Hello,

I run a high-school robotics team and we need one competition robot for the 2005 season. This season's game is to pick up tetrahedral frames of plastic pipe, 4.1 kg each, and lift them onto tall goals. Our first event is in six weeks, and the students must be driving before then.

The rules fix the starting box at 711 x 965 x 1,524 mm high and the mass at 54.4 kg without the battery. Power is 12 V. Any compressed air may be stored at 8.3 bar and used at 4.1 bar. The kit gives us the battery (181 x 76 x 167 mm, 18 Ah), the controller and radio, and four brushed drive motors: 64 mm across, 110 mm long, 5,300 rpm free, 2.4 N m stalled, with a 19 mm pilot, two screws 50.8 mm apart and an 8 mm shaft.

The robot must raise a frame's support point to at least 2.3 m in 3 seconds or less. At shoulder height it should reach 350 mm past its own front edge. Once a frame is up we want to lean it back by at least 35 degrees, so that it stays on while we drive. If power drops, the load must stay where it is.

Our drivers want to line up sideways without turning first, and to reach 3 m/s. Matches last two minutes, indoors on carpet, and other robots will bump us. Students change the battery between matches and do the repairs with hand tools.

Please keep material, bought parts and outside work under 5,000 dollars, not counting the kit. I understand that you have the usual prototype shop (moulding, welding, machining, gear cutting, woodwork, sheet metal, printing and painting) and outside suppliers for castings, forgings, extrusions, rubber, plating and heat treatment.

Regards,
The team's lead mentor

---

**What the frame asks of the robot**

1. **Load cases.** The everyday worst case is a frame held out level: 4.1 kg x 9.81 x 1.4 m = 56 N m. With the bars and tip I estimate 112 N m at the shoulder. The abuse case is a caught tip with the lift motor stalled. The third case is driving with the load high.

**Reaching 2.3 m from a 1.5 m box**

2. **An arm, not a telescopic column.** A column would need a stage of at least 0.8 m, and a separate slide for the reach. A pivoted arm gives both. A single bar would turn the frame through 100 degrees as it rose, so two parallel bars, 180 mm apart, keep the carrying prong upright.

3. **Reach sets the length.** The mast stands 828 mm behind the front face, and the arm lies 32 degrees off the long side. The pins must be (828 + 350)/cos 32° - 68 = 1,321 mm apart; I take 1,400 mm. The driven pivot is 1,315 mm up and the arm swings from 50 degrees below level to 50 above. Stowed, the arm is about 1,113 mm long in plan. That doesn't fit along a 965 mm box, but it does on the diagonal.

4. **A braced ladder mast.** Two 25 x 25 x 3 mm uprights stand 210 mm apart. Unbraced, 56 N m on each would lean the head ML²/2EI = 20 mm and drop the prong 57 mm. Two 25 mm round braces run to the neighbouring corners instead.

**Leaning the frame back**

5. **The lower bar slides.** Pushing it out 125 mm leans the prong back 41 degrees with the arm 20 degrees above level, and 46 degrees at the top. A cylinder at the tip would put 0.64 kg at 1.4 m and cost 9 N m of lift. This one sits at the shoulder; 32 mm bore at 4.1 bar gives 330 N against an estimated 160 N. The bar runs on three bronze rollers. A solid core stiffens it where it is slotted round the axle.

6. **A finger stops the frame** from sliding down the raised arm. Its 16 mm cylinder gives 82 N x 25 mm = 2 N m, which holds the frame only within 66 mm of the finger's pivot.

**Lifting, and holding without power**

7. **Worm gear motor.** An air cylinder on a 100 mm crank would need 1,120 N, so a 59 mm bore, and would sag when air was lost. The gear motor gives 28 N m stalled, and its worm locks itself. Chains of 3:1 and 4:1 give 28 x 12 x 0.94 = 315 N m stalled, 135 N m rated, against 112 N m. One 12:1 chain would need a sprocket 437 mm across.

8. **What carries the stall.**
   - Arm chain: 315 N m / 0.091 m = 3.5 kN, against about 8.9 kN breaking load.
   - Lower axle, 16 mm: 2,515 N x 64 mm / 396 mm³ = 406 MPa. Plain C45 would bend, so it is 42CrMo4, which yields above 650 MPa when hardened and tempered.
   - Lower bar, 50 x 20 x 2 mm, at its lug screws: 272 N m / 2,270 mm³ = 120 MPa, under half of 6061-T6's yield.
   - Sprocket-side bush: 4.3 kN / (16 x 23 mm) = 12 MPa on bronze.

**Moving sideways**

9. **Four driven roller wheels at 45 degrees.** Ordinary side wheels must turn first. Wheels with slanted rollers would also work, but need left and right hands; here all four drive units are alike, so one spare serves every corner.

10. **Upright motors.** Lying on the axle's line, 75 mm up, a 64 mm motor would reach 107 mm and foul the deck at 100 mm. It stands up and drives through a 2:1 bevel pair and two 18:44 spur stages, 11.95:1 in all.
    - Torque: 2.4 x 11.95 x 0.87 = 25 N m stalled, 7 N m rated. At a friction of 0.8 a wheel slips at 147 N x 0.8 x 0.075 m = 9 N m.
    - Last pinion with a jammed wheel: 909 N / (10 x 1.25 x 0.31) = 235 MPa, below the 305 MPa yield of normalised C45.
    - Axle, 12 mm, with half the robot on one wheel: 300 N x 30.5 mm / 170 mm³ = 54 MPa at its outer ball bearing. Doubled for the keyway's notch, that is under half of C45's fatigue strength of some 250 MPa.

**A frame built for bumps**

11. **Welded 6061 tube, 25 x 25 x 3 mm, two rails high.** Its 8 m weigh 5.7 kg. Steel tube with 1.5 mm walls would weigh 8.9 kg and use up most of the mass reserve. Loaded bolts that clamp across a square tube pass through crush sleeves.

12. **Cost and six weeks decide the processes.** One robot repays no tooling. Metal plates are laser cut, tubes are sawn from stock, and wheels, bevel gears, small sprockets, cylinders and electrics are bought.

**Power, wires and air**

13. The battery feeds a 120 A main breaker, which is also the stop button, and then 40 A branches to five speed controllers. All returns meet at one block, so the frame stays isolated. Wires climb the far upright and air tubes the near one, with loops at the shoulder. A ten-turn potentiometer reads the gear motor, which makes 3.3 turns per lift. Reed switches mark both ends of travel. With spring-return valves, lost power would swing a leaned frame upright and fold the finger, so each air valve has two coils and stays as it was last switched. One relay module sends the bar and the finger out, and another sends them home. Both must be sent home before the robot goes into its starting box. The stop button leaves both cylinders under air, so before hands go near them the frame must come off and the vent valve be opened until both gauges, on the tank and the regulator, read zero.

**Making**

- Frame, mast ladder, upper bar: sawn, drilled in jigs, TIG welded. The upper bar's bush seats are reamed after welding.
- Corner, gearbox, head and sleeve plates: laser cut 6061; bearing and dowel seats made in one set-up, because gear mesh and pivots depend on them.
- Mast gussets and brace brackets: 4 mm S355, bent once, zinc plated.
- Tray, cage, gear guards, number panel: 5052 sheet, folded and painted.
- Shafts: turned and ground; gears hobbed.
- Bushes and rollers: turned phosphor bronze.
- Deck: routed polycarbonate. Side panels: laser-cut ABS.

**Assembly and service**

1. Weld the frame, mast ladder and upper bar.
2. Build the four drive units on the bench, lower them in, and bolt each with four M6 screws.
3. Fit the loaded deck, then the mast and braces.
4. Fit the head plates, lift shaft and gear motor.
5. Offer up each bar and push its axle in through the near upright.
6. Close the chains. Slide the lift shaft's plates down to tighten the arm chain, then the motor plate for its own.
7. Pin on the tip; fit battery, wires, tubes and panels.

A drive unit has to slide inward before it lifts out, so the deck must come out first, with any brace or mast that stands in the way.

**Check against the brief**

The model that follows has no chain covers and no side legs yet. The covers, the finger's larger cylinder and the sum for a bump with a frame up hold up its release; the tipping trial needs the built robot and comes before its first match.

- Starting box: met as drawn, at 707 x 962 x 1,522 mm over rivet heads, tip and the air lines' loop at the shoulder. Only 2 to 4 mm is spare, so the welded robot must be measured and loose leads tied in.
- Mass without battery: about 50 kg estimated against 54.4; to be tested on the scale.
- Height: met, 1,315 + 1,072 + 12 = 2,399 mm in the notch behind the prong, the lowest place where a frame can rest. The prong's top reaches 2,636 mm.
- Lift time: 100° at 40°/s = 2.5 s; to be tested loaded.
- Reach: met, 1,468·cos 32° - 828 = 417 mm with the arm level.
- Lean: met, 41 to 46 degrees over the range in which the controller allows it.
- Load stays without power: met for the arm and the lean. The self-locking worm holds the arm. The two-coil valves stay as they were last switched, so the tank's air still presses the bar out with 330 N against 160 N. Missed for a frame that slides against the finger more than 66 mm from its pivot, until its cylinder is enlarged.
- Sideways travel: met, as four driven wheels at 45 degrees push it any way without turning.
- Speed: 3.5 m/s at the rim without load; to be tested on carpet.
- Battery change: met, with one plug and two nuts.
- Repairs with hand tools: met for bolted parts, but slow for a drive unit, which needs the deck out.
- Bumps from other robots: to be tested with the arm down. Missed with a frame up, as the push that the robot then withstands isn't worked out.
- 12 V, and air at 8.3 and 4.1 bar: met, with the 12 V battery, a pressure switch that opens at 8.3 bar and a regulator set to 4.1.
- Six weeks, with students driving sooner: not shown. A dated plan must put the drive base first, so that they drive while the arm is built. Stock tube and bought units serve it.
- Cost: not costed, so 5,000 dollars isn't shown to suffice. Material, bought parts and outside work must be priced before ordering. Laser-cut plate, stock tube and four like drive units serve it.

**Weak spots, all still open**

- Raised and loaded, the robot tips sideways at about 0.34 g, which its wheels can exceed. The controller limits them to 0.2 g. It can't limit a bump, so the push that the robot withstands with a frame up must be worked out and tried on a safety line. If that is too little, side legs that fold out after the start must widen its stance, at a cost in mass.
- At full height the prong stands over the robot's edge, with no overhang. Drivers must stop lower to reach out. With the notch at 2.3 m it reaches 83 mm past the edge; the team must tell us whether its goals need more.
- Four drive motors and the lift at rating draw 175 A through a 120 A breaker. That suits bursts only. For longer pulls, with 12 A left for the compressor and the electronics, the controller must hold each drive motor to (120 - 27 - 12)/4 = 20 A, or the breaker can trip and stop the robot.
- The finger holds a sliding frame (31 N) only within 66 mm of its pivot. At its end, 213 mm out, it needs 6.6 N m, so its cylinder must grow from 16 to 32 mm bore.
- The chains are unguarded, so safe work beside them is missed. Students' hands come near them, so clear covers must close off both chains and their sprockets, all but the arm chain's inner side: the sleeve's screw heads swing past it at 3 mm, which leaves no room. Hands must stay out there until the stop button is pressed. Still to be worked out is how the covers split round the lift shaft and the gear motor's shaft, which slide down by up to 6 and 12 mm to tighten the chains, and how they let the shoulder axle and the reed switches through. The covers use some of the mass reserve.

design.py (build123d, millimetres) builds the pieces and their assembly, and ends with product, the parts list, where each made piece names the folder of its shop programs. Its other words: bodies: what moves as one, the first standing still; joins: how the copies of a body hold; joints: a tree, each at 0 in the pose drawn; stops: copies that meet at the end of a range; loops: pins that close a linkage; couples: gears, screws, belts and cables; rolls: how it runs on the floor; cables: drawn only; order: each copy with the way it comes from, and how far; show: about six seconds of the product at work; along: threaded on before the wire is fixed; yearly: how many are made in a year; spec: the ratings, loads, sizes and flows of such a product; drives: what moves each axis; tools: tool points with their payload. Part 1 of 5:

FILE: design.py
"""Competition robot of 2005: four roller wheels, a braced ladder mast and a parallel-bar arm with a spearing prong."""

import math

from build123d import *


# ---------------------------------------------------------------- sizes

PITCH = {3: 0.5, 4: 0.7, 5: 0.8, 6: 1, 8: 1.25, 10: 1.5}  # metric coarse threads
CLEAR = {3: 3.4, 4: 4.5, 5: 5.5, 6: 6.6, 8: 9}  # their clearance holes
KEYWAY = {3: (1.8, 1.4), 4: (2.5, 1.8), 5: (3, 2.3)}  # DIN 6885: width, depth in the shaft and in the hub
RIVET_HOLE, SMALL_RIVET_HOLE = 4.1, 3.3  # for 4 and 3.2 mm blind rivets
ACCESS_HOLE = 11  # lets a screw's head through the first wall of a tube
CRUSH_D = {5: 10, 6: 10, 8: 12}  # sleeves that keep a bolt from crushing a tube
EDGE = 0.5  # lead-in of shafts and bores
PLAY = 0.5  # end play on each side of a pivot
RUN = 0.04  # clearance of a keyed hub or a plain pin
BUSH_TIGHT, BUSH_RUN = 0.05, 0.08  # a bush's interference, and what comes off its shaft; pressing closes the bore by 0.03
SEAT = 0.01  # interference of a ball bearing on its shaft (m5) and in its plate (M7)
SLIP = 0.02  # clearance of a piece that slides onto a dowel, a pilot or a bearing
DOWEL_TIGHT = 0.02  # the hole that holds a dowel is reamed this much under size

# Frame: square tube, two rails high
TUBE = 25
WALL = 3
WIDTH, LENGTH = 700, 940
FRAME_LOW, FRAME_TOP = 75, 215
LOW_Z, TOP_Z, SHELF_Z = FRAME_LOW + TUBE / 2, FRAME_TOP - TUBE / 2, FRAME_LOW + TUBE
SIDE_X, END_Y = (WIDTH - TUBE) / 2, (LENGTH - TUBE) / 2
INNER_X, INNER_Y = WIDTH / 2 - TUBE, LENGTH / 2 - TUBE
POST_L = FRAME_TOP - FRAME_LOW - 2 * TUBE
CROSS_Y = 200  # cross members under the deck
PANEL_T, PANEL_RIVETS = 2, (-400, 0, 400)
PANEL_HEAD_HOLE = 12  # clears the head of a bolt through the rail
DECK_W, DECK_L, DECK_T, DECK_R = 640, 510, 4, 10  # under the electrics
DECK_Z, DECK_SCREWS = SHELF_Z + DECK_T, (-300, -200, 200, 300)
REST_AT, REST_D, REST_H, REST_SINK, REST_SEAT = (-298, -END_Y), 25, 12, 11, 3.4  # rubber foot under the prong and the recess for its screw
FRONT_TIES, MOTOR_TIE = (-140, -121), 165  # cable ties along the front rail, and the height of one round the front left motor

# Drive units. Depths count inward along the axle from the wheel's middle; spots are (sideways, height).
WHEEL_D, WHEEL_IN = 150, 97  # the wheel's middle lies this far from both outer faces
AXLE_Z = WHEEL_D / 2
ROLLERS, ROLLER_D, ROLLER_L, ROLLER_ROW = 8, 20, 36, 10
HUB_OUT, HUB_HOLES = -14, 47.6  # the hub's outer face and its circle of six holes
CORNER_T, CORNER_L, CORNER_INSET, CORNER_NOTCH, CORNER_R = 6, 210, 2, 32, 42
CORNER_BOLTS, WHEEL_SLOT = (60, 195), (43, 152)
MOTOR_D, MOTOR_L, MOTOR_CAP, MOTOR_DEPTH = 64, 110, 8, 100
MOTOR_PILOT, MOTOR_HOLES, MOTOR_SHAFT, MOTOR_SHAFT_L = 19, 50.8, 8, 36  # face of the season's drive motor
MODULE, PINION_Z, GEAR_Z, FACE, BACKLASH = 1.25, 18, 44, 10, 0.08  # two spur stages
BEVEL_SMALL, BEVEL_LARGE, BEVEL_FACE, PINION_BACK, PINION_SCREW = 15, 30, 7, 50, 42  # bevel stage
SHIM, PINION_SET = (10.1, 13, 0.5), 2  # the mesh is set by a shim behind the gear, and by sliding the pinion on its shaft
CHEEK_T, CHEEK_SIDES, CHEEK_LOW, CHEEK_R = 8, (-30, 65), 18.5, 3  # gearbox plates
CHEEK_A, CHEEK_B = 24, 60  # depths at which they begin
CHEEK_SCREWS, TIE_SPOT, TIE_D = (-22, 56), (-22, 38), 10
CHEEK_DOWELS, CHEEK_DOWEL, DOWEL_IN = (-11, 45), (4, 12), 7  # they locate each plate on the corner plate; size, and depth in its edge
GEAR_WINDOW = 32  # in the corner plate; the axle gear stands up into it
GUARD_DEPTHS, GUARD_H, GUARD_SCREW_Z = (22, 114), 77, 60  # pan round the gears, which skids on the plates' lower edges
AXLE_BEARING, SHAFT_BEARING, LIFT_BEARING = (12, 24, 6), (10, 22, 6), (15, 28, 7)  # F6901, F6900, F6902
FLANGE = 1.5  # thickness of a bearing's flange
AXLE_D, SHAFT_D, LIFT_D = AXLE_BEARING[0], SHAFT_BEARING[0], LIFT_BEARING[0]
ROOM_A, ROOM_B = CHEEK_A + CHEEK_T + FLANGE, CHEEK_B - FLANGE  # the bearings' inner faces
END_A, END_B = ROOM_A - SHAFT_BEARING[2], ROOM_B + SHAFT_BEARING[2]  # and their outer faces
BOSS, AXLE_COLLAR, AXLE_SHOULDER = 1.5, 2, 15
MESH_A, MESH_B = ROOM_A + BOSS, ROOM_B - BOSS - FACE  # where the teeth of the two spur stages begin
CLIP_AT, CLIP_GROOVE, CLIP_SLOT = 92, 9.6, 1.1  # DIN 471 10 x 1 behind the bevel gear
WHEEL_KEY_AT, GEAR_KEY_AT, COUNTER_KEY_AT, BEVEL_KEY_AT = 14, 45, 53, 78
AXLE_KEY, SHAFT_KEY, LIFT_KEY = (4, 20), (3, 10), (5, 45)  # width and length
CENTRES, BEVEL_DROP = MODULE * (PINION_Z + GEAR_Z) / 2, 35.5  # the bevel shaft lies under the axle
AXLE_SPOT, BEVEL_SPOT = (0, AXLE_Z), (0, AXLE_Z - BEVEL_DROP)
COUNTER_SPOT = (math.sqrt(CENTRES**2 - (BEVEL_DROP / 2) ** 2), AXLE_Z - BEVEL_DROP / 2)

# Mast. In its own frame x runs out along the arm, y toward the near upright.
MAST_AT, MAST_TURN = (213, 358), 32  # the arm lies this many degrees off the long rails
MAST_HALF, MAST_LOW, MAST_TOP = 105, 190, 1520
MAST_IN, MAST_OUT = MAST_HALF - TUBE / 2, MAST_HALF + TUBE / 2
RUNG_Z = (480, 925)  # behind the number panel
GUSSET_T, GUSSET_TOP, GUSSET_BOLTS = 4, 285, (230, 270)  # steel, as the bent tabs are twisted by the arm's side loads
NEAR_FOOT_BOLTS, FAR_FOOT_BOLTS = (335, 375), (160, 200)  # along the right rail and the back rail
BRACE_D, BRACE_WALL = 25, 1.5
NEAR_BRACE_FOOT, NEAR_BRACE_HEAD = -424, (252, 1286)  # along the right rail; the same and height
FAR_BRACE_FOOT, FAR_BRACE_HEAD = -308, (45, 1280)  # along the back rail; the same and height
TANG_T, TANG_END, TANG_L, PLUG_RIM = 10, 12, 28, 4
SPIGOT_D, SPIGOT_L = 21.7, 30
BRACKET_H, BRACKET_BOLTS, EYE_R = 50, (-15, 15), 12
NUMBER_T, NUMBER_LOW, NUMBER_TOP, NUMBER_DEEP, NUMBER_RIVETS = 1, 465, 937, 38, (515, 700, 885)
SHIELD_T, SHIELD_LOW, SHIELD_TOP, SHIELD_RIVETS = 3, 225, 375, (260, 345)  # clear plate that carries the radio
FOOT_TIE, NEAR_TIES, HEAD_TIE, FAR_TIES = 305, (440, 997, 1076), 1203, (440, 955)  # heights of the cable ties

# Head and lift drive. The chains still lack the covers that they need.
LOWER_Z, LINK = 1315, 180  # the driven pivot, and the second one above it
UPPER_Z = LOWER_Z + LINK
HEAD_T, HEAD_HALF, HEAD_BOLTS_Z = 6, 20, (1250, 1405)
HEAD_IN = MAST_IN - HEAD_T
LADDER_PLAY = 1  # what spans the mast is fixed on the far upright, and leaves this much for the welded ladder's width
AXLE_WAY, COLLAR_PLAY = 17, 0.15  # the axles go in through the near upright; end play at each set collar
LIFT_BOLTS_Z, MOTOR_BOLTS_Z, SLOT_RIM = (1136, 1214), (1000, 1085), 9  # the lift shaft and the gear motor hang on slotted plates
LIFT_TAKE_UP, MOTOR_TAKE_UP = (2, 6), (2, 12)  # how far these slide up to open a chain, and down to tighten it
BUFFER_D, BUFFER_BORE, BUFFER_SPAN = 38, 17.5, (-78, 22)  # polyurethane sleeve, stretched over the lift shaft: the arm's upper stop
LIFT_BODY, LIFT_SPACER_D = 18, 19  # the lift shaft between its seats, and the ring behind its sprockets
PIVOT_D, PIVOT_BUSH, BUSH_FLANGE = 16, 20, 2  # fixed axles and the seats of their bushes
CHAIN_PITCH, CHAIN_ROLLER, TOOTH_W, SPROCKET_L = 9.525, 6.35, 5.3, 25  # ISO 06B-1
CHAIN_SLACK = 0.3  # taken off each centre distance
ARM_CHAIN, MOTOR_CHAIN = (60, 15, 70), (36, 12, 46)  # teeth, teeth and links
SPROCKET_T, SPROCKET_GAP, SPROCKET_WINDOWS = 5, 10, (34, 58)  # thickness, its hub plate's, windows' size and radius
TOOTH_CHAMFER, HUB_L = 1.2, 138  # the ISO 606 side relief, cut at 30 degrees to the face; length of the hub plate
GEARMOTOR_LEAN, GEARMOTOR_FACE, GEARMOTOR_SHAFT = 21, -32, 12  # off plumb under the lift shaft; its face across the mast
GEARMOTOR_DROPS, GEARMOTOR_EAR, STANDOFF_D = (20, 60), (24, -34), 14  # its three ears
SUNK_HEAD, SUNK_SEAT = 13.44, 13.7  # ISO 10642 M6 and its countersink
SWITCH_SPOTS, SWITCH_GAP = ((-30, 70), (-30, -70)), 3  # reed switches, from the driven pivot; magnets close them across the gap
MAGNET_LAG = 7  # degrees by which each magnet stays short of its switch at the end of the lift

# Arm. In a bar's frame x runs along it from its pivot, z square to it.
BAR, SLOPE = 1400, 50  # between the pins; below level when stowed
LIFT = 100  # the arm's travel
BAR_H, BAR_W, BAR_WALL, BAR_END = 50, 20, 2, 16
BAR_TAIL, TAIL_BEVEL = -200, 30  # the tail is sawn on the slant, to stay in the starting box
CORE_T, CORE_H, CORE_END = 15, 45.6, 110  # a solid core is bonded into the bar where it is slotted, and lies on its bottom wall
RUNNER_D, RUNNER_PIN, RUNNER_PLAY, RUNNER_GAP = 22, 8, 0.25, 0.3  # the slide runs on three bronze rollers; the lower tail roller stands off its track
TAIL_RUNNERS, NOSE_RUNNER, NOTCH_ROOM = (-198, -160), 79, 18  # upper and lower in the bar's tail, and under the bar in the sleeve
STRIP_W, STRIP_IN, TRACK_Z, STRIP_OUT = 28, 26, 28, 40  # guide strips, grooved for the tail rollers
SLEEVE_T, SLEEVE_HALF, SLEEVE_TAIL, SLEEVE_NOSE, SLEEVE_TOP = 6, 42, -205, 92, 58
SLEEVE_OUT = STRIP_W / 2 + SLEEVE_T
TOP_STRIP, LOW_STRIP = (-212, SLEEVE_NOSE), (-166, 66)
SLEEVE_ROW, TOP_BOLTS, LOW_BOLTS, SPROCKET_BOLTS = 34, (-195, -105), (-145, -105), (-55, 55)
SLEEVE_DOWEL, TOP_DOWELS, LOW_DOWELS = 6, (-150, -30), (-125, 30)  # the second of each row also drives the sprocket
BLOCK_AT, BLOCK_L, BLOCK_H, BLOCK_BOLTS = -108, 36, 25, 18  # stop block under the sleeve's tail
COLLAR_T, COLLAR_GAP, COLLAR_SCREWS = 12, 0.35, 7  # it guides the bar sideways and from above
TILT_Z, TILT_NOSE, TILT_PIN = 61, 90, 175  # the tilt cylinder's axis, its shoulder, and the pin of its clevis
# Round cylinder of 32 bore as DSNU-32: nose M30 x 1.5, rod thread M10 x 1.25. It hangs on its two pins alone, so its rod takes no side load.
TILT = dict(bore=32, stroke=125, barrel=33.6, cap=38, cap_l=19, nose=30, nose_l=26, rod=12, screw=10, pitch=1.25, out=34, thread=22, pivot=208.5, eye=14, eye_w=16, pin=10, port=9.73)
EYE_SPACER, NOSE_ROOM, EAR_R = (10.5, 18, 5), 2, 12  # beside its rear eye; round its nose; round its pin
LUG_T, LUG_R, LUG_SCREWS = 10, 10, (191, 213)
STOP_AT, STOP_D, STOP_H, BUFFER_H = 751, 16, 65, 15  # the dark post catches a pipe that slides down the lower bar
RAIL_H, RAIL_IN, RAIL_END, RAIL_WALL = 30, 58, 16, 2.5  # the upper bar's two tubes
RAIL_Y, RAIL_OUT = RAIL_IN + TUBE / 2, RAIL_IN + TUBE
SPAR, SPAR_Z, SPARS = 20, 4, (60, 570, 1340)  # its cross tubes; none comes near the post
SPARE_HOLE = (968, 4, 8)  # along, up and size, in the near tube's outer wall
SKIN_T, SKIN_L, SKIN_RIVETS = 1.5, 655, (30, 230, 430, 635)
NEAR_RAIL_TIES, FAR_RAIL_TIES, LINES_TURN = (674, 979, 1260), (1036, 1135, 1260), 1315  # the air lines cross over at the last

# Tip, from the lower pin
PIN_D, PIN_BUSH = 10, 14
TIP_T, TIP_W, TIP_LOW, TIP_TOP, TIP_BOLT_Z = 3, 40, -15, 200, 90
TIP_IN = TUBE / 2 + TIP_T
TIP_OUT = TIP_IN + TIP_W
TIP_EAR, THROAT_Z, THROAT_R = (-30, 70), 12, 16
# A spacer between the ears lies on the stowed bar. It keeps the bar in with or without air, and pushes it home when the arm comes down.
EAR_BOLT_X, STOW_GAP = -18, 0.8
PRONG_AT, PRONG_LEAN, PRONG_L, PRONG_MITRE, PRONG_BOLTS, BARB_AT = 68, 3, 255, 45, (26, 58), 222
FOOT_HEAD, FOOT_DEEP = 4, 13  # the plug in its foot, which lands on the rubber pad
PRONG_END = PRONG_L + TUBE / 2 * math.tan(math.radians(PRONG_MITRE)) - 4  # the mitre's knife edge is milled off

# Finger on the far tube of the upper bar
FINGER_AT, CRANK, FINGER_Y = 875, 25, -37  # its pivot; the crank pin lies CRANK ahead of it and CRANK below
FINGER_T, FINGER_W, FINGER_L, FINGER_RISE, FINGER_HUB = 6, 22, 213, 8, 13
GRIP_L, GRIP_WALL, GRIP_TIGHT = 90, 2, 0.08
DISC_T, DISC_R, DISC_AT, DISC_LOW, DISC_BOLTS = 6, 48, (3, -12), -38, (-22, 28)
CRANK_PIN, FINGER_PLAY, THRUST_D, THRUST_T = 6, 0.2, 20, 4  # the finger turns between two thrust faces
STUD_COLLAR, E_CLIP, E_SLOT = 16, (5, 11, 0.7), 0.75  # the cylinder's stud and its DIN 6799 clip: groove, outside, thickness
SWING = dict(bore=16, stroke=50, barrel=17.3, cap=20, cap_l=12, nose=16, nose_l=17, rod=6, screw=6, pitch=1, out=22, thread=16, pivot=110, eye=8, eye_w=12, pin=6, port=5)
SWING_NOSE = FINGER_AT + CRANK + 62
SWING_PIVOT = SWING_NOSE + SWING["pivot"]

# Battery and cage
BATTERY, BATTERY_AT = (181, 76, 167), (18, -CROSS_Y)  # sealed lead battery, 12 V 18 Ah
SHEET_T, TRAY_H, ROD_X, ROD_L = 2, 24, 102, 225  # tray and hold-down rods
HOLD_W, HOLD_T, HOLD_L = 25, 8, 230  # an insulator, as it passes close to both posts
BATTERY_Z = DECK_Z + SHEET_T
HOLD_Z = BATTERY_Z + BATTERY[2]
PLUG, PLUG_NOSE, PLUG_HOLES = (48, 35, 16), 15, 19  # one half of a two-pole 50 A connector
PLUG_AT, CHARGE_PLUG_AT = (38, 228), 160  # the fixed half in front of the battery; the charging plug up the far brace
BACKUP_AT = 55  # the blue pack at the battery's foot
PLUG_TAB = 50  # width of the tray's tongue that carries the fixed half
CAGE_AT, CAGE_W, CAGE_D, CAGE_H, CAGE_FOOT, CAGE_RIM = (-40, -35), 210, 130, 162, 22, 12
CAGE_BOLTS = [(x * (CAGE_W / 2 + 13), y * 50) for x in (-1, 1) for y in (-1, 1)]
BOARD_Z = 100  # height of the breaker panel's middle on the cage's wall
STAND_AT, STAND_H, STAND_FOOT, STAND_MID, STAND_RIVETS = 28, 75, 50, (10, 42), (-22, -40)  # bracket of the lift's speed controller

# Bought units on the deck: x, y and turn
ON_DECK = {
    "Main breaker": [(-150, -232, 0)],
    "Charge fuse": [(-240, -150, 90)],
    "Robot controller": [(*CAGE_AT, 0)],
    "Earth block": [(128, -35, 90)],
    "Speed controller": [(x, 100, 90) for x in (-145, -80, -15, 50)],
    "Relay module": [(190, 110, 90), (250, 110, 90), (285, 10, 180)],
    "Air valve": [(x, -15, 90) for x in (170, 205)],
    "Regulator": [(165, -150, 0)],
    "Air tank": [(-170, 234, 0)],
    "Compressor": [(70, 200, 90)],
}
# Each is bolted through the plain holes that it is sold with: their screw, and one of each pair that lie opposite about its middle
UNIT_HOLES = {
    "Main breaker": (4, (28, -14)), "Charge fuse": (4, (26, 0)), "Robot controller": (4, (91, 35), (91, -35)), "Earth block": (4, (66, 0)),
    "Speed controller": (4, (0, 25.4)), "Relay module": (4, (0, 16.3)), "Air valve": (3, (14, -5)), "Regulator": (4, (22, -24)),
    "Air tank": (4, (108, -12)), "Compressor": (4, (42, 27), (42, -27)), "Breaker panel": (4, (55, 28)), "Radio": (4, (56, 0)),
}
MOUNTS = {name: [(s * x, s * y, CLEAR[size]) for x, y in spots for s in (-1, 1)] for name, (size, *spots) in UNIT_HOLES.items()}
FOOT_T, FOOT_W = 4, 11  # their lugs
MOUNT_D, MOUNT_H, MOUNT_STUD = 15, 15, 10  # the compressor's four rubber mounts
RADIO_Z = 300

# ---------------------------------------------------------------- helpers

UP, DOWN = (Align.CENTER, Align.CENTER, Align.MIN), (Align.CENTER, Align.CENTER, Align.MAX)
X, Y, Z = Vector(1, 0, 0), Vector(0, 1, 0), Vector(0, 0, 1)


def sin(degrees):
    return math.sin(math.radians(degrees))


def cos(degrees):
    return math.cos(math.radians(degrees))


def tan(degrees):
    return math.tan(math.radians(degrees))


def bearing_to(a, b):
    """The angle of the line from a to b in a plane."""
    return math.degrees(math.atan2(b[1] - a[1], b[0] - a[0]))


def point(frame, *at):
    return (frame * Pos(*at)).position


def way(frame, direction):
    return point(frame, *direction) - frame.position


def facing(frame, at, out, x_dir=None):
    """A place in a frame whose z points out of the work."""
    return frame * Location(Plane(Vector(at), x_dir=x_dir, z_dir=out))


def hole(at, along, d, depth, **more):
    return dict(at=tuple(at), along=tuple(along), d=d, depth=depth, **more)


def tapped(at, along, size, length, pitch=None):
    pitch = pitch or PITCH[size]
    return hole(at, along, size - pitch, length + 3 * pitch, tap=size, tap_depth=length, pitch=pitch)


def reamed(at, along, d, depth):
    """A through hole with a lead-in."""
    return hole(at, along, round(d - 0.3, 1), depth + 2, ream=d, countersink=d + 2 * EDGE)


def dowelled(spots, thick):
    """Reamed holes (x, y, diameter) through a plate."""
    return [reamed((x, y, thick), -Z, d, thick) for x, y, d in spots]


def one_wall(spots, out, d, half=TUBE / 2):
    """Holes in one wall of a tube that lies along x."""
    return [hole(X * x + out * half, -out, d, WALL + 1) for x in spots]


def for_sleeve(spots, out, size, half=TUBE / 2):
    """A crush sleeve enters through the wall at out, and the bolt clamps it against the other wall."""
    return one_wall(spots, out, CRUSH_D[size] + 0.2, half) + one_wall(spots, -out, CLEAR[size], half)


def from_below(spots, size, half=TUBE / 2):
    """The screw's head passes the bottom wall and bears on the inside of the top one."""
    return one_wall(spots, Z, CLEAR[size], half) + one_wall(spots, -Z, ACCESS_HOLE, half)


def cut_holes(holes):
    """Drills, reams and taps the part being built."""
    for h in holes:
        r = h.get("ream", h["d"]) / 2
        with Locations(Plane(h["at"], z_dir=h["along"])):
            Cylinder(r, h["depth"], align=UP, mode=Mode.SUBTRACT)
            if "tap" in h:
                Cylinder(h["tap"] / 2, h["tap_depth"], align=UP, mode=Mode.SUBTRACT)
                with Locations((0, 0, h["depth"])):
                    Cone(r, 0, r / tan(59), align=UP, mode=Mode.SUBTRACT)
            if "tip" in h:
                Cylinder(h["d"] / 2, h["tip"], align=UP, mode=Mode.SUBTRACT)
                with Locations((0, 0, h["tip"])):
                    Cone(h["d"] / 2, 0, h["d"] / 2 / tan(59), align=UP, mode=Mode.SUBTRACT)
            if "countersink" in h:
                Cone(h["countersink"] / 2, r, h["countersink"] / 2 - r, align=UP, mode=Mode.SUBTRACT)


def cut_keyway(shaft, key, at):
    """A closed keyway on the +x side of a shaft along z."""
    with BuildSketch(Plane.YZ.offset(shaft / 2 - KEYWAY[key[0]][0])) as slot:
        with Locations((0, at)):
            SlotOverall(key[1], key[0], rotation=90)
    extrude(slot.sketch, shaft, dir=X, mode=Mode.SUBTRACT)


def cut_keyed_bore(d, key):
    Cylinder(d / 2, 300, mode=Mode.SUBTRACT)
    Box(d / 2 + KEYWAY[key][1], key, 300, align=(Align.MIN, Align.CENTER, Align.CENTER), mode=Mode.SUBTRACT)


def stepped(start, *steps, edge=EDGE):
    """The outline (radius, z) of a turned piece from its (diameter, end) steps, with both ends chamfered."""
    line, z = [], start
    for d, end in steps:
        line = line[:-1] + [(d / 2, end)] if line and line[-1][0] == d / 2 else line + [(d / 2, z), (d / 2, end)]
        z = end
    return [(line[0][0] - edge, start), (line[0][0], start + edge), *line[1:-1], (line[-1][0], z - edge), (line[-1][0] - edge, z)]


def half_section(outline, bore=0):
    with BuildSketch(Plane.XZ) as section:
        Polygon((bore / 2, outline[0][1]), *outline, (bore / 2, outline[-1][1]), align=None)
    return section.sketch


def box_tube(length, holes=(), w=TUBE, h=TUBE, wall=WALL, start=None):
    """A sawn and drilled tube along x, about its middle unless it starts elsewhere."""
    with BuildPart() as tube:
        with BuildSketch(Plane.YZ.offset(-length / 2 if start is None else start)):
            Rectangle(w, h)
            Rectangle(w - 2 * wall, h - 2 * wall, mode=Mode.SUBTRACT)
        extrude(amount=length)
        cut_holes(holes)
    return tube.part


def bend_radius(thick):
    return thick if thick < 3 else 4


def allowance(angle, thick):
    """The length of flat that a bend takes."""
    r = bend_radius(thick)
    return math.radians(abs(angle)) * (r + (0.38 if r <= thick else 0.43) * thick)


def bend_lines(thick, start, *legs):
    """Where a blank's bends lie. Each leg is (length of the underside to the sharp corner, angle; up is positive).
    Gives the (x, angle) of each bend, and the x from which the last leg's sharp-cornered length counts."""
    bends, x = [], start
    for length, angle in legs:
        setback = (bend_radius(thick) + thick * (angle > 0)) * tan(abs(angle) / 2)
        bends.append((x + length - setback + allowance(angle, thick) / 2, angle))
        x += length - 2 * setback + allowance(angle, thick)
    return bends, x


def folded(blank, thick, bends):
    """A blank folded along lines parallel to y; what lies before the first bend stays flat."""
    def strip(x0, x1):
        return blank & Face.make_rect(x1 - x0, 2000, Plane(((x0 + x1) / 2, 0, 0)))

    solids, place, start, r = [], Location(), -1000, bend_radius(thick)
    for x, angle in [*bends, (1000, 0)]:
        zone = allowance(angle, thick)
        solids += [place * Solid.extrude(face, Z * thick) for face in strip(start, x - zone / 2).faces()]
        if angle:
            span = strip(x - zone / 2, x + zone / 2).bounding_box()
            section = Face.make_rect(span.size.Y, thick, Plane.YZ.shift_origin((0, span.center().Y, thick / 2)).offset(x - zone / 2))
            centre = Vector(x - zone / 2, 0, thick + r if angle > 0 else -r)
            solids.append(place * Solid.revolve(section, abs(angle), Axis(centre, -Y if angle > 0 else Y)))
            place = place * Pos(centre) * Rot(0, -angle, 0) * Pos(-centre) * Pos(-zone, 0, 0)
        start = x + zone / 2
    with BuildPart() as sheet:
        add(solids)
    return sheet.part


# The frames in which things are placed
WORLD = Location()
MAST = Location((*MAST_AT, 0), (0, 0, -90 - MAST_TURN))
LOWER = MAST * Pos(0, 0, LOWER_Z) * Rot(0, SLOPE, 0)
UPPER = MAST * Pos(0, 0, UPPER_Z) * Rot(0, SLOPE, 0)
TIP = MAST * Pos(BAR * cos(SLOPE), 0, LOWER_Z - BAR * sin(SLOPE))
PRONG = TIP * Pos(PRONG_AT, 0, TIP_LOW + 1) * Rot(0, -90 - PRONG_LEAN, 0)
CORNERS = [(1, -1), (1, 1), (-1, 1), (-1, -1)]
DRIVES = [Location((i * (WIDTH / 2 - WHEEL_IN), j * (LENGTH / 2 - WHEEL_IN), 0), (0, 0, bearing_to((0, 0), (i, j)))) for i, j in CORNERS]


def upright_plane(frame, y, x=0, z=0, turn=0):
    """A plane like the arm's, at y across the mast: its y is up and its z points to the far side."""
    return frame * Pos(x, y, z) * Location(Plane.XZ) * Rot(0, 0, turn)


# ---------------------------------------------------------------- frame

RIGHT_RAIL_BOLTS = (NEAR_BRACE_FOOT, *NEAR_FOOT_BOLTS)
LEFT_RAIL_HOLES = one_wall(PANEL_RIVETS, -Y, RIVET_HOLE)
RIGHT_RAIL_HOLES = LEFT_RAIL_HOLES + for_sleeve(RIGHT_RAIL_BOLTS, -Y, 6)
BACK_RAIL_HOLES = for_sleeve((FAR_BRACE_FOOT, *FAR_FOOT_BOLTS), Y, 6)
FRONT_RAIL_HOLES = [hole((REST_AT[0], 0, TUBE / 2), -Z, CLEAR[5], TUBE + 1)]
LOW_SIDE_HOLES = LEFT_RAIL_HOLES + from_below([s * (LENGTH / 2 - d) for s in (-1, 1) for d in CORNER_BOLTS], 6)
LOW_END_HOLES = from_below([s * (WIDTH / 2 - d) for s in (-1, 1) for d in CORNER_BOLTS], 6)
ROD_SPOTS = [BATTERY_AT[0] + s * ROD_X for s in (-1, 1)]
CROSS_HOLES = from_below(DECK_SCREWS, 4)
BATTERY_CROSS_HOLES = CROSS_HOLES + for_sleeve(ROD_SPOTS, -Z, 6)
DECK_HOLES = [(x, s * CROSS_Y, CLEAR[4]) for x in DECK_SCREWS for s in (-1, 1)] + [(x, BATTERY_AT[1], CLEAR[6]) for x in ROD_SPOTS]
DECK_HOLES += [(x + u * cos(turn) - v * sin(turn), y + u * sin(turn) + v * cos(turn), d) for name, spots in ON_DECK.items() for x, y, turn in spots for u, v, d in MOUNTS[name]]
DECK_HOLES += [(CAGE_AT[0] + x, CAGE_AT[1] + y, CLEAR[4]) for x, y in CAGE_BOLTS]


def make_right_top_rail():
    return box_tube(LENGTH, RIGHT_RAIL_HOLES)


def make_left_top_rail():
    return box_tube(LENGTH, LEFT_RAIL_HOLES)


def make_front_top_rail():
    return box_tube(2 * INNER_X, FRONT_RAIL_HOLES)


def make_back_top_rail():
    return box_tube(2 * INNER_X, BACK_RAIL_HOLES)


def make_low_side_rail():
    return box_tube(LENGTH, LOW_SIDE_HOLES)


def make_low_end_rail():
    return box_tube(2 * INNER_X, LOW_END_HOLES)


def make_front_cross_member():
    return box_tube(2 * INNER_X, BATTERY_CROSS_HOLES)


def make_back_cross_member():
    return box_tube(2 * INNER_X, CROSS_HOLES)


def make_corner_post():
    return box_tube(POST_L)


def side_panel(bolts):
    row = (TOP_Z - LOW_Z) / 2
    with BuildPart() as panel:
        with BuildSketch():
            RectangleRounded(LENGTH, FRAME_TOP - FRAME_LOW, 2)
            with Locations(*[(x, y) for x in PANEL_RIVETS for y in (-row, row)]):
                Circle(RIVET_HOLE / 2, mode=Mode.SUBTRACT)
            for x in bolts:
                with Locations((x, row)):
                    Circle(PANEL_HEAD_HOLE / 2, mode=Mode.SUBTRACT)
        extrude(amount=PANEL_T)
    return panel.part


def make_right_panel():
    return side_panel(RIGHT_RAIL_BOLTS)


def make_left_panel():
    return side_panel(())


def drilled_pane(size, radius, holes):
    with BuildPart() as pane:
        with BuildSketch():
            RectangleRounded(*size[:2], radius)
            for x, y, d in holes:
                with Locations((x, y)):
                    Circle(d / 2, mode=Mode.SUBTRACT)
        extrude(amount=size[2])
    return pane.part


def make_deck():
    return drilled_pane((DECK_W, DECK_L, DECK_T), DECK_R, DECK_HOLES)


# ---------------------------------------------------------------- drive units

def from_corner(a, b):
    """A spot a and b in from the frame's outer faces, in a drive unit's frame: x outward along the axle."""
    return (2 * WHEEL_IN - a - b) * cos(45), (a - b) * cos(45)


CORNER_BOLT_SPOTS = [from_corner(*pair) for d in CORNER_BOLTS for pair in ((d, TUBE / 2), (TUBE / 2, d))]
CHEEK_MIDDLES = [-depth - CHEEK_T / 2 for depth in (CHEEK_A, CHEEK_B)]
CHEEK_SCREW_SPOTS = [(x, y) for x in CHEEK_MIDDLES for y in CHEEK_SCREWS]
CORNER_SEATS, CORNER_DOWELS = [(-MOTOR_DEPTH, 0, MOTOR_PILOT + 2 * SLIP)], [(x, y, CHEEK_DOWEL[0] + SEAT + SLIP) for x in CHEEK_MIDDLES for y in CHEEK_DOWELS]
MOTOR_SCREW_SPOTS = [(-MOTOR_DEPTH, s * MOTOR_HOLES / 2) for s in (-1, 1)]
CHEEK_SEATS = [(*AXLE_SPOT, AXLE_BEARING[1] - SEAT), *[(*spot, SHAFT_BEARING[1] - SEAT) for spot in (COUNTER_SPOT, BEVEL_SPOT)]]
CHEEK_HOLES = [tapped((x, SHELF_Z, CHEEK_T / 2), -Y, 4, 12) for x in CHEEK_SCREWS] + [hole((*TIE_SPOT, CHEEK_T), -Z, CLEAR[5], CHEEK_T + 1)]
CHEEK_HOLES += [tapped((x, GUARD_SCREW_Z, CHEEK_T / 2), X * s, 4, 10) for x, s in zip(CHEEK_SIDES, (1, -1))]
CHEEK_DOWEL_HOLES = [reamed((x, SHELF_Z, CHEEK_T / 2), -Y, CHEEK_DOWEL[0] - DOWEL_TIGHT, DOWEL_IN) | {"tip": DOWEL_IN + 3} for x in CHEEK_DOWELS]
TIE_L = CHEEK_B - CHEEK_A - CHEEK_T
TIE_OUTLINE = stepped(0, (TIE_D, TIE_L))
TIE_HOLES = [tapped((0, 0, 0), Z, 5, 9.5), tapped((0, 0, TIE_L), -Z, 5, 9.5)]
PINION_TIP, GEAR_TIP = MODULE * (PINION_Z + 2), MODULE * (GEAR_Z + 2)
AXLE_SEAT, SHAFT_SEAT = AXLE_D + SEAT, SHAFT_D + SEAT
AXLE_OUTLINE = stepped(HUB_OUT + PLAY, (AXLE_SEAT, ROOM_B - AXLE_COLLAR), (AXLE_SHOULDER, ROOM_B), (AXLE_SEAT, END_B + PLAY))
AXLE_HOLES = [tapped((0, 0, HUB_OUT + PLAY), Z, 6, 12)]
COUNTERSHAFT_OUTLINE = stepped(END_A - PLAY, (SHAFT_SEAT, ROOM_A), (13, MESH_A), (PINION_TIP, MESH_A + FACE), (14, MESH_B), (SHAFT_SEAT, END_B + PLAY))
BEVEL_SHAFT_OUTLINE = stepped(END_A - PLAY, (SHAFT_SEAT, ROOM_A), (12, MESH_B), (PINION_TIP, MESH_B + FACE), (13, ROOM_B), (SHAFT_SEAT, CLIP_AT + 3))
AXLE_GEAR_OUTLINE = stepped(ROOM_A, (AXLE_SHOULDER, MESH_A), (GEAR_TIP, MESH_A + FACE), (18.5, ROOM_B - AXLE_COLLAR), edge=0.2)
COUNTER_GEAR_OUTLINE = stepped(MESH_B, (GEAR_TIP, MESH_B + FACE), (12.5, ROOM_B), edge=0.2)


def corner_plate_outline():
    low, notch, high = CORNER_INSET, CORNER_NOTCH, CORNER_L
    with BuildSketch() as outline:
        Polygon(*[from_corner(*p) for p in ((high, high), (low, high), (low, notch), (notch, notch), (notch, low), (high, low))], align=None)
        fillet(outline.vertices().sort_by(Axis.X)[1:], 3)
        fillet(outline.vertices().sort_by(Axis.X)[0], CORNER_R)
        RectangleRounded(*WHEEL_SLOT, 8, mode=Mode.SUBTRACT)
        with Locations((-(ROOM_A + ROOM_B) / 2, 0)):
            RectangleRounded(ROOM_B - ROOM_A, GEAR_WINDOW, 4, mode=Mode.SUBTRACT)
        for spots, size in ((CORNER_BOLT_SPOTS, 6), (CHEEK_SCREW_SPOTS, 4), (MOTOR_SCREW_SPOTS, 5)):
            with Locations(*spots):
                Circle(CLEAR[size] / 2, mode=Mode.SUBTRACT)
    return outline.sketch


def make_corner_plate():
    with BuildPart() as plate:
        extrude(corner_plate_outline(), CORNER_T, dir=Z)
        cut_seats(CORNER_SEATS, CORNER_T)
        cut_holes([reamed((x, y, 0), Z, d, CORNER_T) for x, y, d in CORNER_DOWELS])
    return plate.part


def cut_seats(seats, thick):
    """Bored seats (x, y, diameter) through a plate, with a lead-in on both faces."""
    for x, y, d in seats:
        with Locations((x, y, 0)):
            Cylinder(d / 2, thick, align=UP, mode=Mode.SUBTRACT)
            Cone(d / 2 + EDGE, d / 2, EDGE, align=UP, mode=Mode.SUBTRACT)
        with Locations((x, y, thick)):
            Cone(d / 2, d / 2 + EDGE, EDGE, align=DOWN, mode=Mode.SUBTRACT)


def gearbox_plate_outline(spare=0):
    """Spare is stock on the top edge."""
    with BuildSketch() as outline:
        with Locations((CHEEK_SIDES[0], CHEEK_LOW)):
            Rectangle(CHEEK_SIDES[1] - CHEEK_SIDES[0], SHELF_Z + spare - CHEEK_LOW, align=Align.MIN)
        fillet(outline.vertices().group_by(Axis.Y)[0], CHEEK_R)
    return outline.sketch


def make_gearbox_plate():
    with BuildPart() as plate:
        extrude(gearbox_plate_outline(), CHEEK_T)
        cut_seats(CHEEK_SEATS, CHEEK_T)
        cut_holes(CHEEK_HOLES + CHEEK_DOWEL_HOLES)
    return plate.part


# The guard's floor lies about its origin, with x inward along the axle. Each wall is a leaf: its turn, how far out it bends, and its width.
GUARD_L, GUARD_W = GUARD_DEPTHS[1] - bend_radius(SHEET_T) - GUARD_DEPTHS[0], CHEEK_SIDES[1] - CHEEK_SIDES[0] - 2 * bend_radius(SHEET_T)
GUARD_MIDDLE = (-GUARD_DEPTHS[0] - GUARD_L / 2, sum(CHEEK_SIDES) / 2, CHEEK_LOW - SHEET_T)
GUARD_LEAVES = [(0, GUARD_L / 2, GUARD_W), (90, GUARD_W / 2, GUARD_L), (-90, GUARD_W / 2, GUARD_L)]


def guard_leaf(turn, reach, width):
    """The floor and one wall, flat and along x, and the bend between them."""
    bends, corner = bend_lines(SHEET_T, 0, (reach + bend_radius(SHEET_T) + SHEET_T, 90))
    with BuildSketch() as leaf:
        Rectangle(corner + GUARD_H, width - SHEET_T, align=(Align.MIN, Align.CENTER))
        fillet(leaf.vertices().group_by(Axis.X)[-1], 3)
        Rectangle(2 * reach - SHEET_T, width - SHEET_T)
        for x in CHEEK_MIDDLES if turn else ():
            with Locations((corner + GUARD_SCREW_Z - GUARD_MIDDLE[2], (x - GUARD_MIDDLE[0]) * sin(turn))):
                Circle(CLEAR[4] / 2, mode=Mode.SUBTRACT)
    return leaf.sketch, bends


def gear_guard_blank():
    with BuildSketch() as blank:
        for leaf in GUARD_LEAVES:
            add(guard_leaf(*leaf)[0], rotation=leaf[0])
    return blank.sketch


def make_gear_guard():
    with BuildPart() as guard:
        for leaf in GUARD_LEAVES:
            flat, bends = guard_leaf(*leaf)
            add(folded(flat, SHEET_T, bends), rotation=(0, 0, leaf[0]))
    return guard.part


def make_gearbox_spacer():
    with BuildPart() as spacer:
        revolve(half_section(TIE_OUTLINE), Axis.Z)
        cut_holes(TIE_HOLES)
    return spacer.part


def tooth_gap(teeth, backlash=BACKLASH, over=1.3):
    """The gap between two involute teeth, about +x: (radius, half angle) at the root, the flank's foot, its middle and past the tip."""
    pitch = MODULE * teeth / 2
    base, root, top = pitch * cos(20), pitch - 1.25 * MODULE, pitch + over * MODULE

    def half(r):
        pressure = math.acos(min(base / r, 1))
        return math.degrees((math.pi * MODULE / 2 + backlash) / 2 / pitch + math.tan(pressure) - pressure - tan(20)) + 20

    foot = max(base, root + 0.3 * MODULE)
    return [(root, half(foot) - math.degrees(0.2 * MODULE / root)), *[(r, half(r)) for r in (foot, pitch, top)]]


def gap_outline(gap):
    root, foot, middle, top = [Vector(r, 0).rotate(Axis.Z, angle) for r, angle in gap]
    flip = lambda p: Vector(p.X, -p.Y)
    with BuildSketch() as outline:
        with BuildLine():
            Polyline(flip(foot), flip(root), root, foot)
            ThreePointArc(foot, middle, top)
            Line(top, flip(top))
            ThreePointArc(flip(top), flip(middle), flip(foot))
        make_face()
    return outline.sketch


def cut_teeth(teeth, start):
    """Spur teeth, FACE wide; a tooth points along +x."""
    with BuildSketch(Plane.XY.offset(start)) as gaps:
        with PolarLocations(0, teeth, start_angle=180 / teeth):
            add(gap_outline(tooth_gap(teeth)))
    extrude(gaps.sketch, FACE, dir=Z, mode=Mode.SUBTRACT)


def cut_clip_groove(at, width, d):
    with BuildSketch(Plane.XY.offset(at)) as ring:
        Circle(d)
        Circle(d / 2, mode=Mode.SUBTRACT)
    extrude(ring.sketch, width, dir=Z, mode=Mode.SUBTRACT)


def make_axle():
    with BuildPart() as axle:
        revolve(half_section(AXLE_OUTLINE), Axis.Z)
        cut_holes(AXLE_HOLES)
        for at in (WHEEL_KEY_AT, GEAR_KEY_AT):
            cut_keyway(AXLE_D, AXLE_KEY, at)
    return axle.part


def make_countershaft():
    with BuildPart() as shaft:
        revolve(half_section(COUNTERSHAFT_OUTLINE), Axis.Z)
        cut_teeth(PINION_Z, MESH_A)
        cut_keyway(SHAFT_D, SHAFT_KEY, COUNTER_KEY_AT)
    return shaft.part


def make_bevel_shaft():
    with BuildPart() as shaft:
        revolve(half_section(BEVEL_SHAFT_OUTLINE), Axis.Z)
        cut_teeth(PINION_Z, MESH_B)
        cut_keyway(SHAFT_D, SHAFT_KEY, BEVEL_KEY_AT)
        cut_clip_groove(CLIP_AT, CLIP_SLOT, CLIP_GROOVE)
    return shaft.part


def make_axle_gear():
    with BuildPart() as gear:
        revolve(half_section(AXLE_GEAR_OUTLINE), Axis.Z)
        cut_teeth(GEAR_Z, MESH_A)
        cut_keyed_bore(AXLE_D + RUN, AXLE_KEY[0])
    return gear.part


def make_counter_gear():
    with BuildPart() as gear:
        revolve(half_section(COUNTER_GEAR_OUTLINE), Axis.Z)
        cut_teeth(GEAR_Z, MESH_B)
        cut_keyed_bore(SHAFT_D + RUN, SHAFT_KEY[0])
    return gear.part


# ---------------------------------------------------------------- lift drive

def pitch_radius(teeth):
    return CHAIN_PITCH / 2 / sin(180 / teeth)


def chain_span(first, second, links):
    """The distance between two sprockets at which a chain closes with its slack."""
    span = links * CHAIN_PITCH / 4
    for _ in range(30):
        a = math.asin((pitch_radius(first) - pitch_radius(second)) / span)
        span += (links - 2 * span * math.cos(a) / CHAIN_PITCH - (first + second) / 2 - (first - second) * a / math.pi) * CHAIN_PITCH / 2
    return span - CHAIN_SLACK


def chain_pins(first, second, links, phase):
    """A chain's pins, with the first sprocket at the origin, a tooth gap at phase, and the second along +x. Also the second's phase."""
    r1, r2, span = pitch_radius(first), pitch_radius(second), chain_span(first, second, links)
    a = math.degrees(math.asin((r1 - r2) / span))
    wrap = second * (0.5 - a / 180)
    run = (links - wrap - first * (0.5 + a / 180)) / 2
    link = span * cos(a) / run  # the slack is spread over the straight runs
    start, pins = (90 - a - phase) * first / 360 % 1, []
    for s in (start + k for k in range(links)):
        if s < run:
            pins.append(Vector(s * link, r1).rotate(Axis.Z, -a))
        elif s < run + wrap:
            pins.append(X * span + Vector(0, r2).rotate(Axis.Z, -a - (s - run) * 360 / second))
        elif s < 2 * run + wrap:
            pins.append(Vector((2 * run + wrap - s) * link, -r1).rotate(Axis.Z, a))
        else:
            pins.append(Vector(0, -r1).rotate(Axis.Z, a - (s - 2 * run - wrap) * 360 / first))
    return pins, 90 - a - (start - run) % 1 * 360 / second


def sprocket_outline(teeth):
    """ISO 606 teeth; a gap points along +x."""
    seat, flank, p = 0.505 * CHAIN_ROLLER + 0.1, 0.12 * CHAIN_ROLLER * (teeth + 2), pitch_radius(teeth)
    t = 70 - 45 / teeth
    end, centre = Vector(p - seat * cos(t), seat * sin(t)), Vector(p - (seat + flank) * cos(t), (seat + flank) * sin(t))
    far, tip_r = centre.length, p + 0.3 * CHAIN_ROLLER
    turn = bearing_to((0, 0), tuple(centre)) - math.degrees(math.acos((far**2 + tip_r**2 - flank**2) / (2 * far * tip_r)))
    tip = Vector(tip_r, 0).rotate(Axis.Z, turn)
    middle = centre + ((end + tip) / 2 - centre).normalized() * flank
    flip = lambda v: Vector(v.X, -v.Y)
    with BuildSketch() as outline:
        with BuildLine():
            for k in range(teeth):
                at = lambda *points: [v.rotate(Axis.Z, k * 360 / teeth) for v in points]
                ThreePointArc(*at(flip(tip), flip(middle), flip(end)))
                ThreePointArc(*at(flip(end), Vector(p - seat, 0), end))
                ThreePointArc(*at(end, middle, tip))
                Line(*at(tip, flip(tip).rotate(Axis.Z, 360 / teeth)))
        make_face()
    return outline.sketch


LIFT_SHAFT_Z = LOWER_Z - chain_span(*ARM_CHAIN)
GEARMOTOR_AT = (chain_span(*MOTOR_CHAIN) * sin(GEARMOTOR_LEAN), LIFT_SHAFT_Z - chain_span(*MOTOR_CHAIN) * cos(GEARMOTOR_LEAN))
GEARMOTOR_BOLTS = [*[(0, GEARMOTOR_AT[1] - drop) for drop in GEARMOTOR_DROPS], (GEARMOTOR_AT[0] + GEARMOTOR_EAR[0], GEARMOTOR_AT[1] + GEARMOTOR_EAR[1])]
ARM_PINS, ARM_PHASE = chain_pins(*ARM_CHAIN, 90 - SLOPE)
LIFT_SHAFT_TURN = ARM_PHASE - 90
MOTOR_PINS, MOTOR_PHASE = chain_pins(*MOTOR_CHAIN, LIFT_SHAFT_TURN + 90 - GEARMOTOR_LEAN)
GEARMOTOR_TURN = MOTOR_PHASE - 90 + GEARMOTOR_LEAN
# Along the lift shaft, z counts from the arm's middle plane toward the far side.
ARM_TEETH = SLEEVE_OUT + SPROCKET_GAP
MOTOR_TEETH, LIFT_ROOM = ARM_TEETH + SPROCKET_L, HEAD_IN - FLANGE
LIFT_KEY_AT = MOTOR_TEETH + 1
LIFT_END, LIFT_SPACER_L = LIFT_ROOM + LIFT_BEARING[2] - 1, LIFT_ROOM - MOTOR_TEETH - SPROCKET_L
LIFT_SHAFT_OUTLINE = stepped(-LIFT_END, (LIFT_D + SEAT, LADDER_PLAY - LIFT_ROOM), (LIFT_BODY, ARM_TEETH), (LIFT_D + SEAT, LIFT_END))
LIFT_SPACER_OUTLINE, LIFT_SPACER_BORE = stepped(0, (LIFT_SPACER_D, LIFT_SPACER_L), edge=0.3), LIFT_D + 0.2
STANDOFF_OUTLINE = stepped(0, (STANDOFF_D, HEAD_IN + GEARMOTOR_FACE))
PIVOT_NEAR = MAST_OUT + LADDER_PLAY
PIVOT_OUTLINE = stepped(-PIVOT_NEAR, (PIVOT_D - BUSH_RUN, MAST_IN))
PIVOT_HOLES = [tapped((0, 0, -PIVOT_NEAR), Z, 8, 18), tapped((0, 0, MAST_IN), -Z, 8, 18)]
SPROCKET_SPOTS = [(x, s * SLEEVE_ROW) for x in SPROCKET_BOLTS for s in (-1, 1)]
SHORT_DOWELS, SPROCKET_DOWELS = [[(top, SLEEVE_ROW, SLEEVE_DOWEL), (low, -SLEEVE_ROW, SLEEVE_DOWEL)] for top, low in zip(TOP_DOWELS, LOW_DOWELS)]
SPROCKET_SEATS, HUB_SEATS = [(0, 0, PIVOT_BUSH)], [(0, 0, PIVOT_BUSH + 0.2)]
HUB_BOLT_HOLES = [hole((*spot, SPROCKET_GAP), -Z, CLEAR[5], SPROCKET_GAP + 1) for spot in SPROCKET_SPOTS]
CHAMFER_R = pitch_radius(ARM_CHAIN[0]) + 0.3 * CHAIN_ROLLER - TOOTH_CHAMFER * tan(60)
HEAD_SEATS = [(0, UPPER_Z, PIVOT_D), (0, LOWER_Z, PIVOT_D)]
FAR_LIFT_SEATS, NEAR_LIFT_SEATS = [[(0, LIFT_SHAFT_Z, LIFT_BEARING[1] + fit)] for fit in (-SEAT, SLIP)]  # the near bearing floats
FAR_HEAD_CLAMPS = [(0, z) for z in HEAD_BOLTS_Z] + [(SWITCH_SPOTS[0][0], LOWER_Z + SWITCH_SPOTS[0][1])]  # holes by which it is held for boring
MOTOR_PLATE_HOLES = [tapped((*GEARMOTOR_AT, HEAD_T), -Z, 10, HEAD_T + 2, 0.75)]
MOTOR_PLATE_HOLES += [hole((x, z, HEAD_T), -Z, CLEAR[6], HEAD_T + 1, countersink=SUNK_SEAT) for x, z in GEARMOTOR_BOLTS]


def make_lift_shaft():
    with BuildPart() as shaft:
        revolve(half_section(LIFT_SHAFT_OUTLINE), Axis.Z)
        cut_keyway(LIFT_D, LIFT_KEY, LIFT_KEY_AT)
    return shaft.part


def sleeve(outline, bore):
    with BuildPart() as ring:
        revolve(half_section(outline, bore), Axis.Z)
    return ring.part


def make_lift_spacer():
    return sleeve(LIFT_SPACER_OUTLINE, LIFT_SPACER_BORE)


def make_standoff():
    return sleeve(STANDOFF_OUTLINE, CLEAR[6])


def tapped_rod(outline, holes):
    with BuildPart() as rod:
        revolve(half_section(outline), Axis.Z)
        cut_holes(holes)
    return rod.part


def make_shoulder_axle():
    return tapped_rod(PIVOT_OUTLINE, PIVOT_HOLES)


def arm_sprocket_outline():
    with BuildSketch() as outline:
        add(sprocket_outline(ARM_CHAIN[0]))
        with PolarLocations(SPROCKET_WINDOWS[1], 4):
            Circle(SPROCKET_WINDOWS[0] / 2, mode=Mode.SUBTRACT)
        with Locations(*SPROCKET_SPOTS):
            Circle(CLEAR[5] / 2, mode=Mode.SUBTRACT)
    return outline.sketch


def make_arm_sprocket():
    rim = CHAMFER_R + SPROCKET_T / 2 * tan(60)
    with BuildPart() as sprocket:
        extrude(arm_sprocket_outline(), SPROCKET_T, dir=Z)
        revolve(half_section([(CHAMFER_R, 0), (rim, SPROCKET_T / 2), (CHAMFER_R, SPROCKET_T)]), Axis.Z, mode=Mode.INTERSECT)
        cut_seats(SPROCKET_SEATS, SPROCKET_T)
        cut_holes(dowelled(SPROCKET_DOWELS, SPROCKET_T))
    return sprocket.part


def sprocket_hub_outline():
    with BuildSketch() as outline:
        RectangleRounded(HUB_L, 2 * SLEEVE_HALF, 8)
        with GridLocations(2 * SLEEVE_HALF, 0, 2, 1):
            Circle(SPROCKET_WINDOWS[0] / 2, mode=Mode.SUBTRACT)
    return outline.sketch


def make_sprocket_hub():
    with BuildPart() as hub:
        extrude(sprocket_hub_outline(), SPROCKET_GAP, dir=Z)
        cut_seats(HUB_SEATS, SPROCKET_GAP)
        cut_holes(HUB_BOLT_HOLES + dowelled(SPROCKET_DOWELS, SPROCKET_GAP))
    return hub.part


def head_plate_outline(far):
    """The far plate also carries the limit switches."""
    low = HEAD_BOLTS_Z[0] + 5
    with BuildSketch() as outline:
        SlotCenterPoint((0, (UPPER_Z + low) / 2), (0, UPPER_Z), 2 * HEAD_HALF)
        if far:
            with Locations((SWITCH_SPOTS[0][0] / 2 - 6, LOWER_Z)):
                RectangleRounded(12 - SWITCH_SPOTS[0][0], 2 * SWITCH_SPOTS[0][1] + 24, 10)
            with Locations(*[(x, LOWER_Z + z) for x, z in SWITCH_SPOTS]):
                Circle(CLEAR[8] / 2, mode=Mode.SUBTRACT)
        with Locations(*[(0, z) for z in HEAD_BOLTS_Z]):
            Circle(CLEAR[6] / 2, mode=Mode.SUBTRACT)
    return outline.sketch


def bored_plate(outline, seats):
    with BuildPart() as plate:
        extrude(outline, HEAD_T, dir=Z)
        cut_seats(seats, HEAD_T)
    return plate.part


def make_near_head_plate():
    return bored_plate(head_plate_outline(False), HEAD_SEATS)


def make_far_head_plate():
    return bored_plate(head_plate_outline(True), HEAD_SEATS)

def slotted_outline(bolts, take_up, *lobe):
    """A plate that slides on two bolts of an upright; lobe is its further corners in front, from below."""
    up, down = take_up
    low, high = bolts[0] - up - SLOT_RIM, bolts[1] + down + SLOT_RIM
    with BuildSketch() as outline:
        Polygon((-HEAD_HALF, low), (HEAD_HALF, low), *lobe, (lobe[-1][0] - HEAD_HALF if lobe else HEAD_HALF, high), (-HEAD_HALF, high), align=None)
        fillet(outline.vertices(), 6)
        with Locations(*[(0, z + (down - up) / 2) for z in bolts]):
            SlotCenterToCenter(up + down, CLEAR[6], rotation=90, mode=Mode.SUBTRACT)
    return outline.sketch


def lift_plate_outline():
    return slotted_outline(LIFT_BOLTS_Z, LIFT_TAKE_UP)


def make_near_lift_plate():
    return bored_plate(lift_plate_outline(), NEAR_LIFT_SEATS)


def make_far_lift_plate():
    return bored_plate(lift_plate_outline(), FAR_LIFT_SEATS)


def motor_plate_outline():
    x, z = GEARMOTOR_BOLTS[2]
    return slotted_outline(MOTOR_BOLTS_Z, MOTOR_TAKE_UP, (x + 12, z - 8), (x + 12, z + 16))


def make_motor_plate():
    """It carries the gear motor and the potentiometer, which so stay in line."""
    with BuildPart() as plate:
        extrude(motor_plate_outline(), HEAD_T, dir=Z)
        cut_holes(MOTOR_PLATE_HOLES)
    return plate.part


# ---------------------------------------------------------------- mast

def upright_holes(out, brace_z, motor_bolts):
    """An upright lies along x from the floor; its front is -z."""
    return (for_sleeve(GUSSET_BOLTS, -out, 6) + for_sleeve([*HEAD_BOLTS_Z, *LIFT_BOLTS_Z, *motor_bolts], out, 6)
            + for_sleeve([brace_z + z for z in BRACKET_BOLTS], Z, 6) + one_wall(NUMBER_RIVETS + SHIELD_RIVETS, -Z, RIVET_HOLE))


NEAR_UPRIGHT_HOLES = upright_holes(Y, NEAR_BRACE_HEAD[1], ()) + [hole((z, TUBE / 2, 0), -Y, AXLE_WAY, TUBE + 1) for z in (LOWER_Z, UPPER_Z)]
FAR_UPRIGHT_HOLES = upright_holes(-Y, FAR_BRACE_HEAD[1], MOTOR_BOLTS_Z) + for_sleeve([LOWER_Z, UPPER_Z], -Y, 8)
TOP_RUNG_HOLES = one_wall([STAND_AT + y for y in STAND_RIVETS], Z, RIVET_HOLE)


def make_near_upright():
    return box_tube(MAST_TOP - MAST_LOW, NEAR_UPRIGHT_HOLES, start=MAST_LOW)


def make_far_upright():
    return box_tube(MAST_TOP - MAST_LOW, FAR_UPRIGHT_HOLES, start=MAST_LOW)


def make_low_rung():
    return box_tube(2 * MAST_IN)


def make_top_rung():
    return box_tube(2 * MAST_IN, TOP_RUNG_HOLES)


def tab_layout(place, normal, level, along, spots, angle):
    """A sheet lies on an upright at place and bends into the plane at level along normal.
    Gives its bend, and the x in its blank of spots along that plane."""
    reach = (level - place.position.dot(normal)) / way(place, X).dot(normal)
    bends, corner = bend_lines(GUSSET_T, 0, (reach, angle))
    return bends, [corner + abs(spot - point(place, reach, 0, 0).dot(along)) for spot in spots]


NEAR_GUSSET = facing(MAST, (0, MAST_OUT, TOP_Z), Y, -X)
FAR_GUSSET = facing(MAST, (0, -MAST_OUT, TOP_Z), -Y, -X)
NEAR_BRACKET = facing(MAST, (TUBE / 2, MAST_HALF, NEAR_BRACE_HEAD[1]), X, Y)
FAR_BRACKET = facing(MAST, (TUBE / 2, -MAST_HALF, FAR_BRACE_HEAD[1]), X, -Y)
NEAR_GUSSET_BENDS, NEAR_GUSSET_SPOTS = tab_layout(NEAR_GUSSET, X, INNER_X - GUSSET_T, Y, NEAR_FOOT_BOLTS, -MAST_TURN)
FAR_GUSSET_BENDS, FAR_GUSSET_SPOTS = tab_layout(FAR_GUSSET, Y, INNER_Y - GUSSET_T, X, FAR_FOOT_BOLTS, MAST_TURN - 90)
NEAR_BRACKET_BENDS, NEAR_BRACKET_SPOTS = tab_layout(NEAR_BRACKET, X, INNER_X - TANG_T, Y, NEAR_BRACE_HEAD[:1], 90 - MAST_TURN)
FAR_BRACKET_BENDS, FAR_BRACKET_SPOTS = tab_layout(FAR_BRACKET, Y, INNER_Y - TANG_T, X, FAR_BRACE_HEAD[:1], MAST_TURN)


def gusset_blank(bends, spots, up):
    half, top, end = TUBE / 2, GUSSET_TOP - TOP_Z, spots[-1] + EYE_R
    with BuildSketch() as blank:
        Polygon(*[(x, up * y) for x, y in ((-half, -half), (end, -half), (end, half), (bends[0][0] + 14, top), (-half, top))][::up], align=None)
        fillet(blank.vertices(), 3)
        with Locations(*[(0, up * (z - TOP_Z)) for z in GUSSET_BOLTS], *[(x, 0) for x in spots]):
            Circle(CLEAR[6] / 2, mode=Mode.SUBTRACT)
    return blank.sketch


def bracket_blank(bends, spots):
    start, waist, end, half = 1 - TUBE / 2, bends[0][0] + 12, spots[0] + EYE_R, BRACKET_H / 2
    with BuildSketch() as blank:
        Polygon((start, -half), (waist, -half), (end, -EYE_R), (end, EYE_R), (waist, half), (start, half), align=None)
        fillet(blank.vertices(), 5)
        with Locations(*[(0, y) for y in BRACKET_BOLTS], (spots[0], 0)):
            Circle(CLEAR[6] / 2, mode=Mode.SUBTRACT)
    return blank.sketch


def make_near_gusset():
    return folded(gusset_blank(NEAR_GUSSET_BENDS, NEAR_GUSSET_SPOTS, 1), GUSSET_T, NEAR_GUSSET_BENDS)


def make_far_gusset():
    return folded(gusset_blank(FAR_GUSSET_BENDS, FAR_GUSSET_SPOTS, -1), GUSSET_T, FAR_GUSSET_BENDS)


def make_near_bracket():
    return folded(bracket_blank(NEAR_BRACKET_BENDS, NEAR_BRACKET_SPOTS), GUSSET_T, NEAR_BRACKET_BENDS)


def make_far_bracket():
    return folded(bracket_blank(FAR_BRACKET_BENDS, FAR_BRACKET_SPOTS), GUSSET_T, FAR_BRACKET_BENDS)


# A brace runs along z from its lower bolt; its x points out of the frame.
NEAR_ENDS = Vector(INNER_X - TANG_T / 2, NEAR_BRACE_FOOT, TOP_Z), Vector(INNER_X - TANG_T / 2, *NEAR_BRACE_HEAD)
FAR_ENDS = Vector(FAR_BRACE_FOOT, INNER_Y - TANG_T / 2, TOP_Z), Vector(FAR_BRACE_HEAD[0], INNER_Y - TANG_T / 2, FAR_BRACE_HEAD[1])
NEAR_BRACE, FAR_BRACE = [facing(WORLD, a, b - a, out) for (a, b), out in ((NEAR_ENDS, X), (FAR_ENDS, Y))]
NEAR_SPAN, FAR_SPAN = [(b - a).length for a, b in (NEAR_ENDS, FAR_ENDS)]
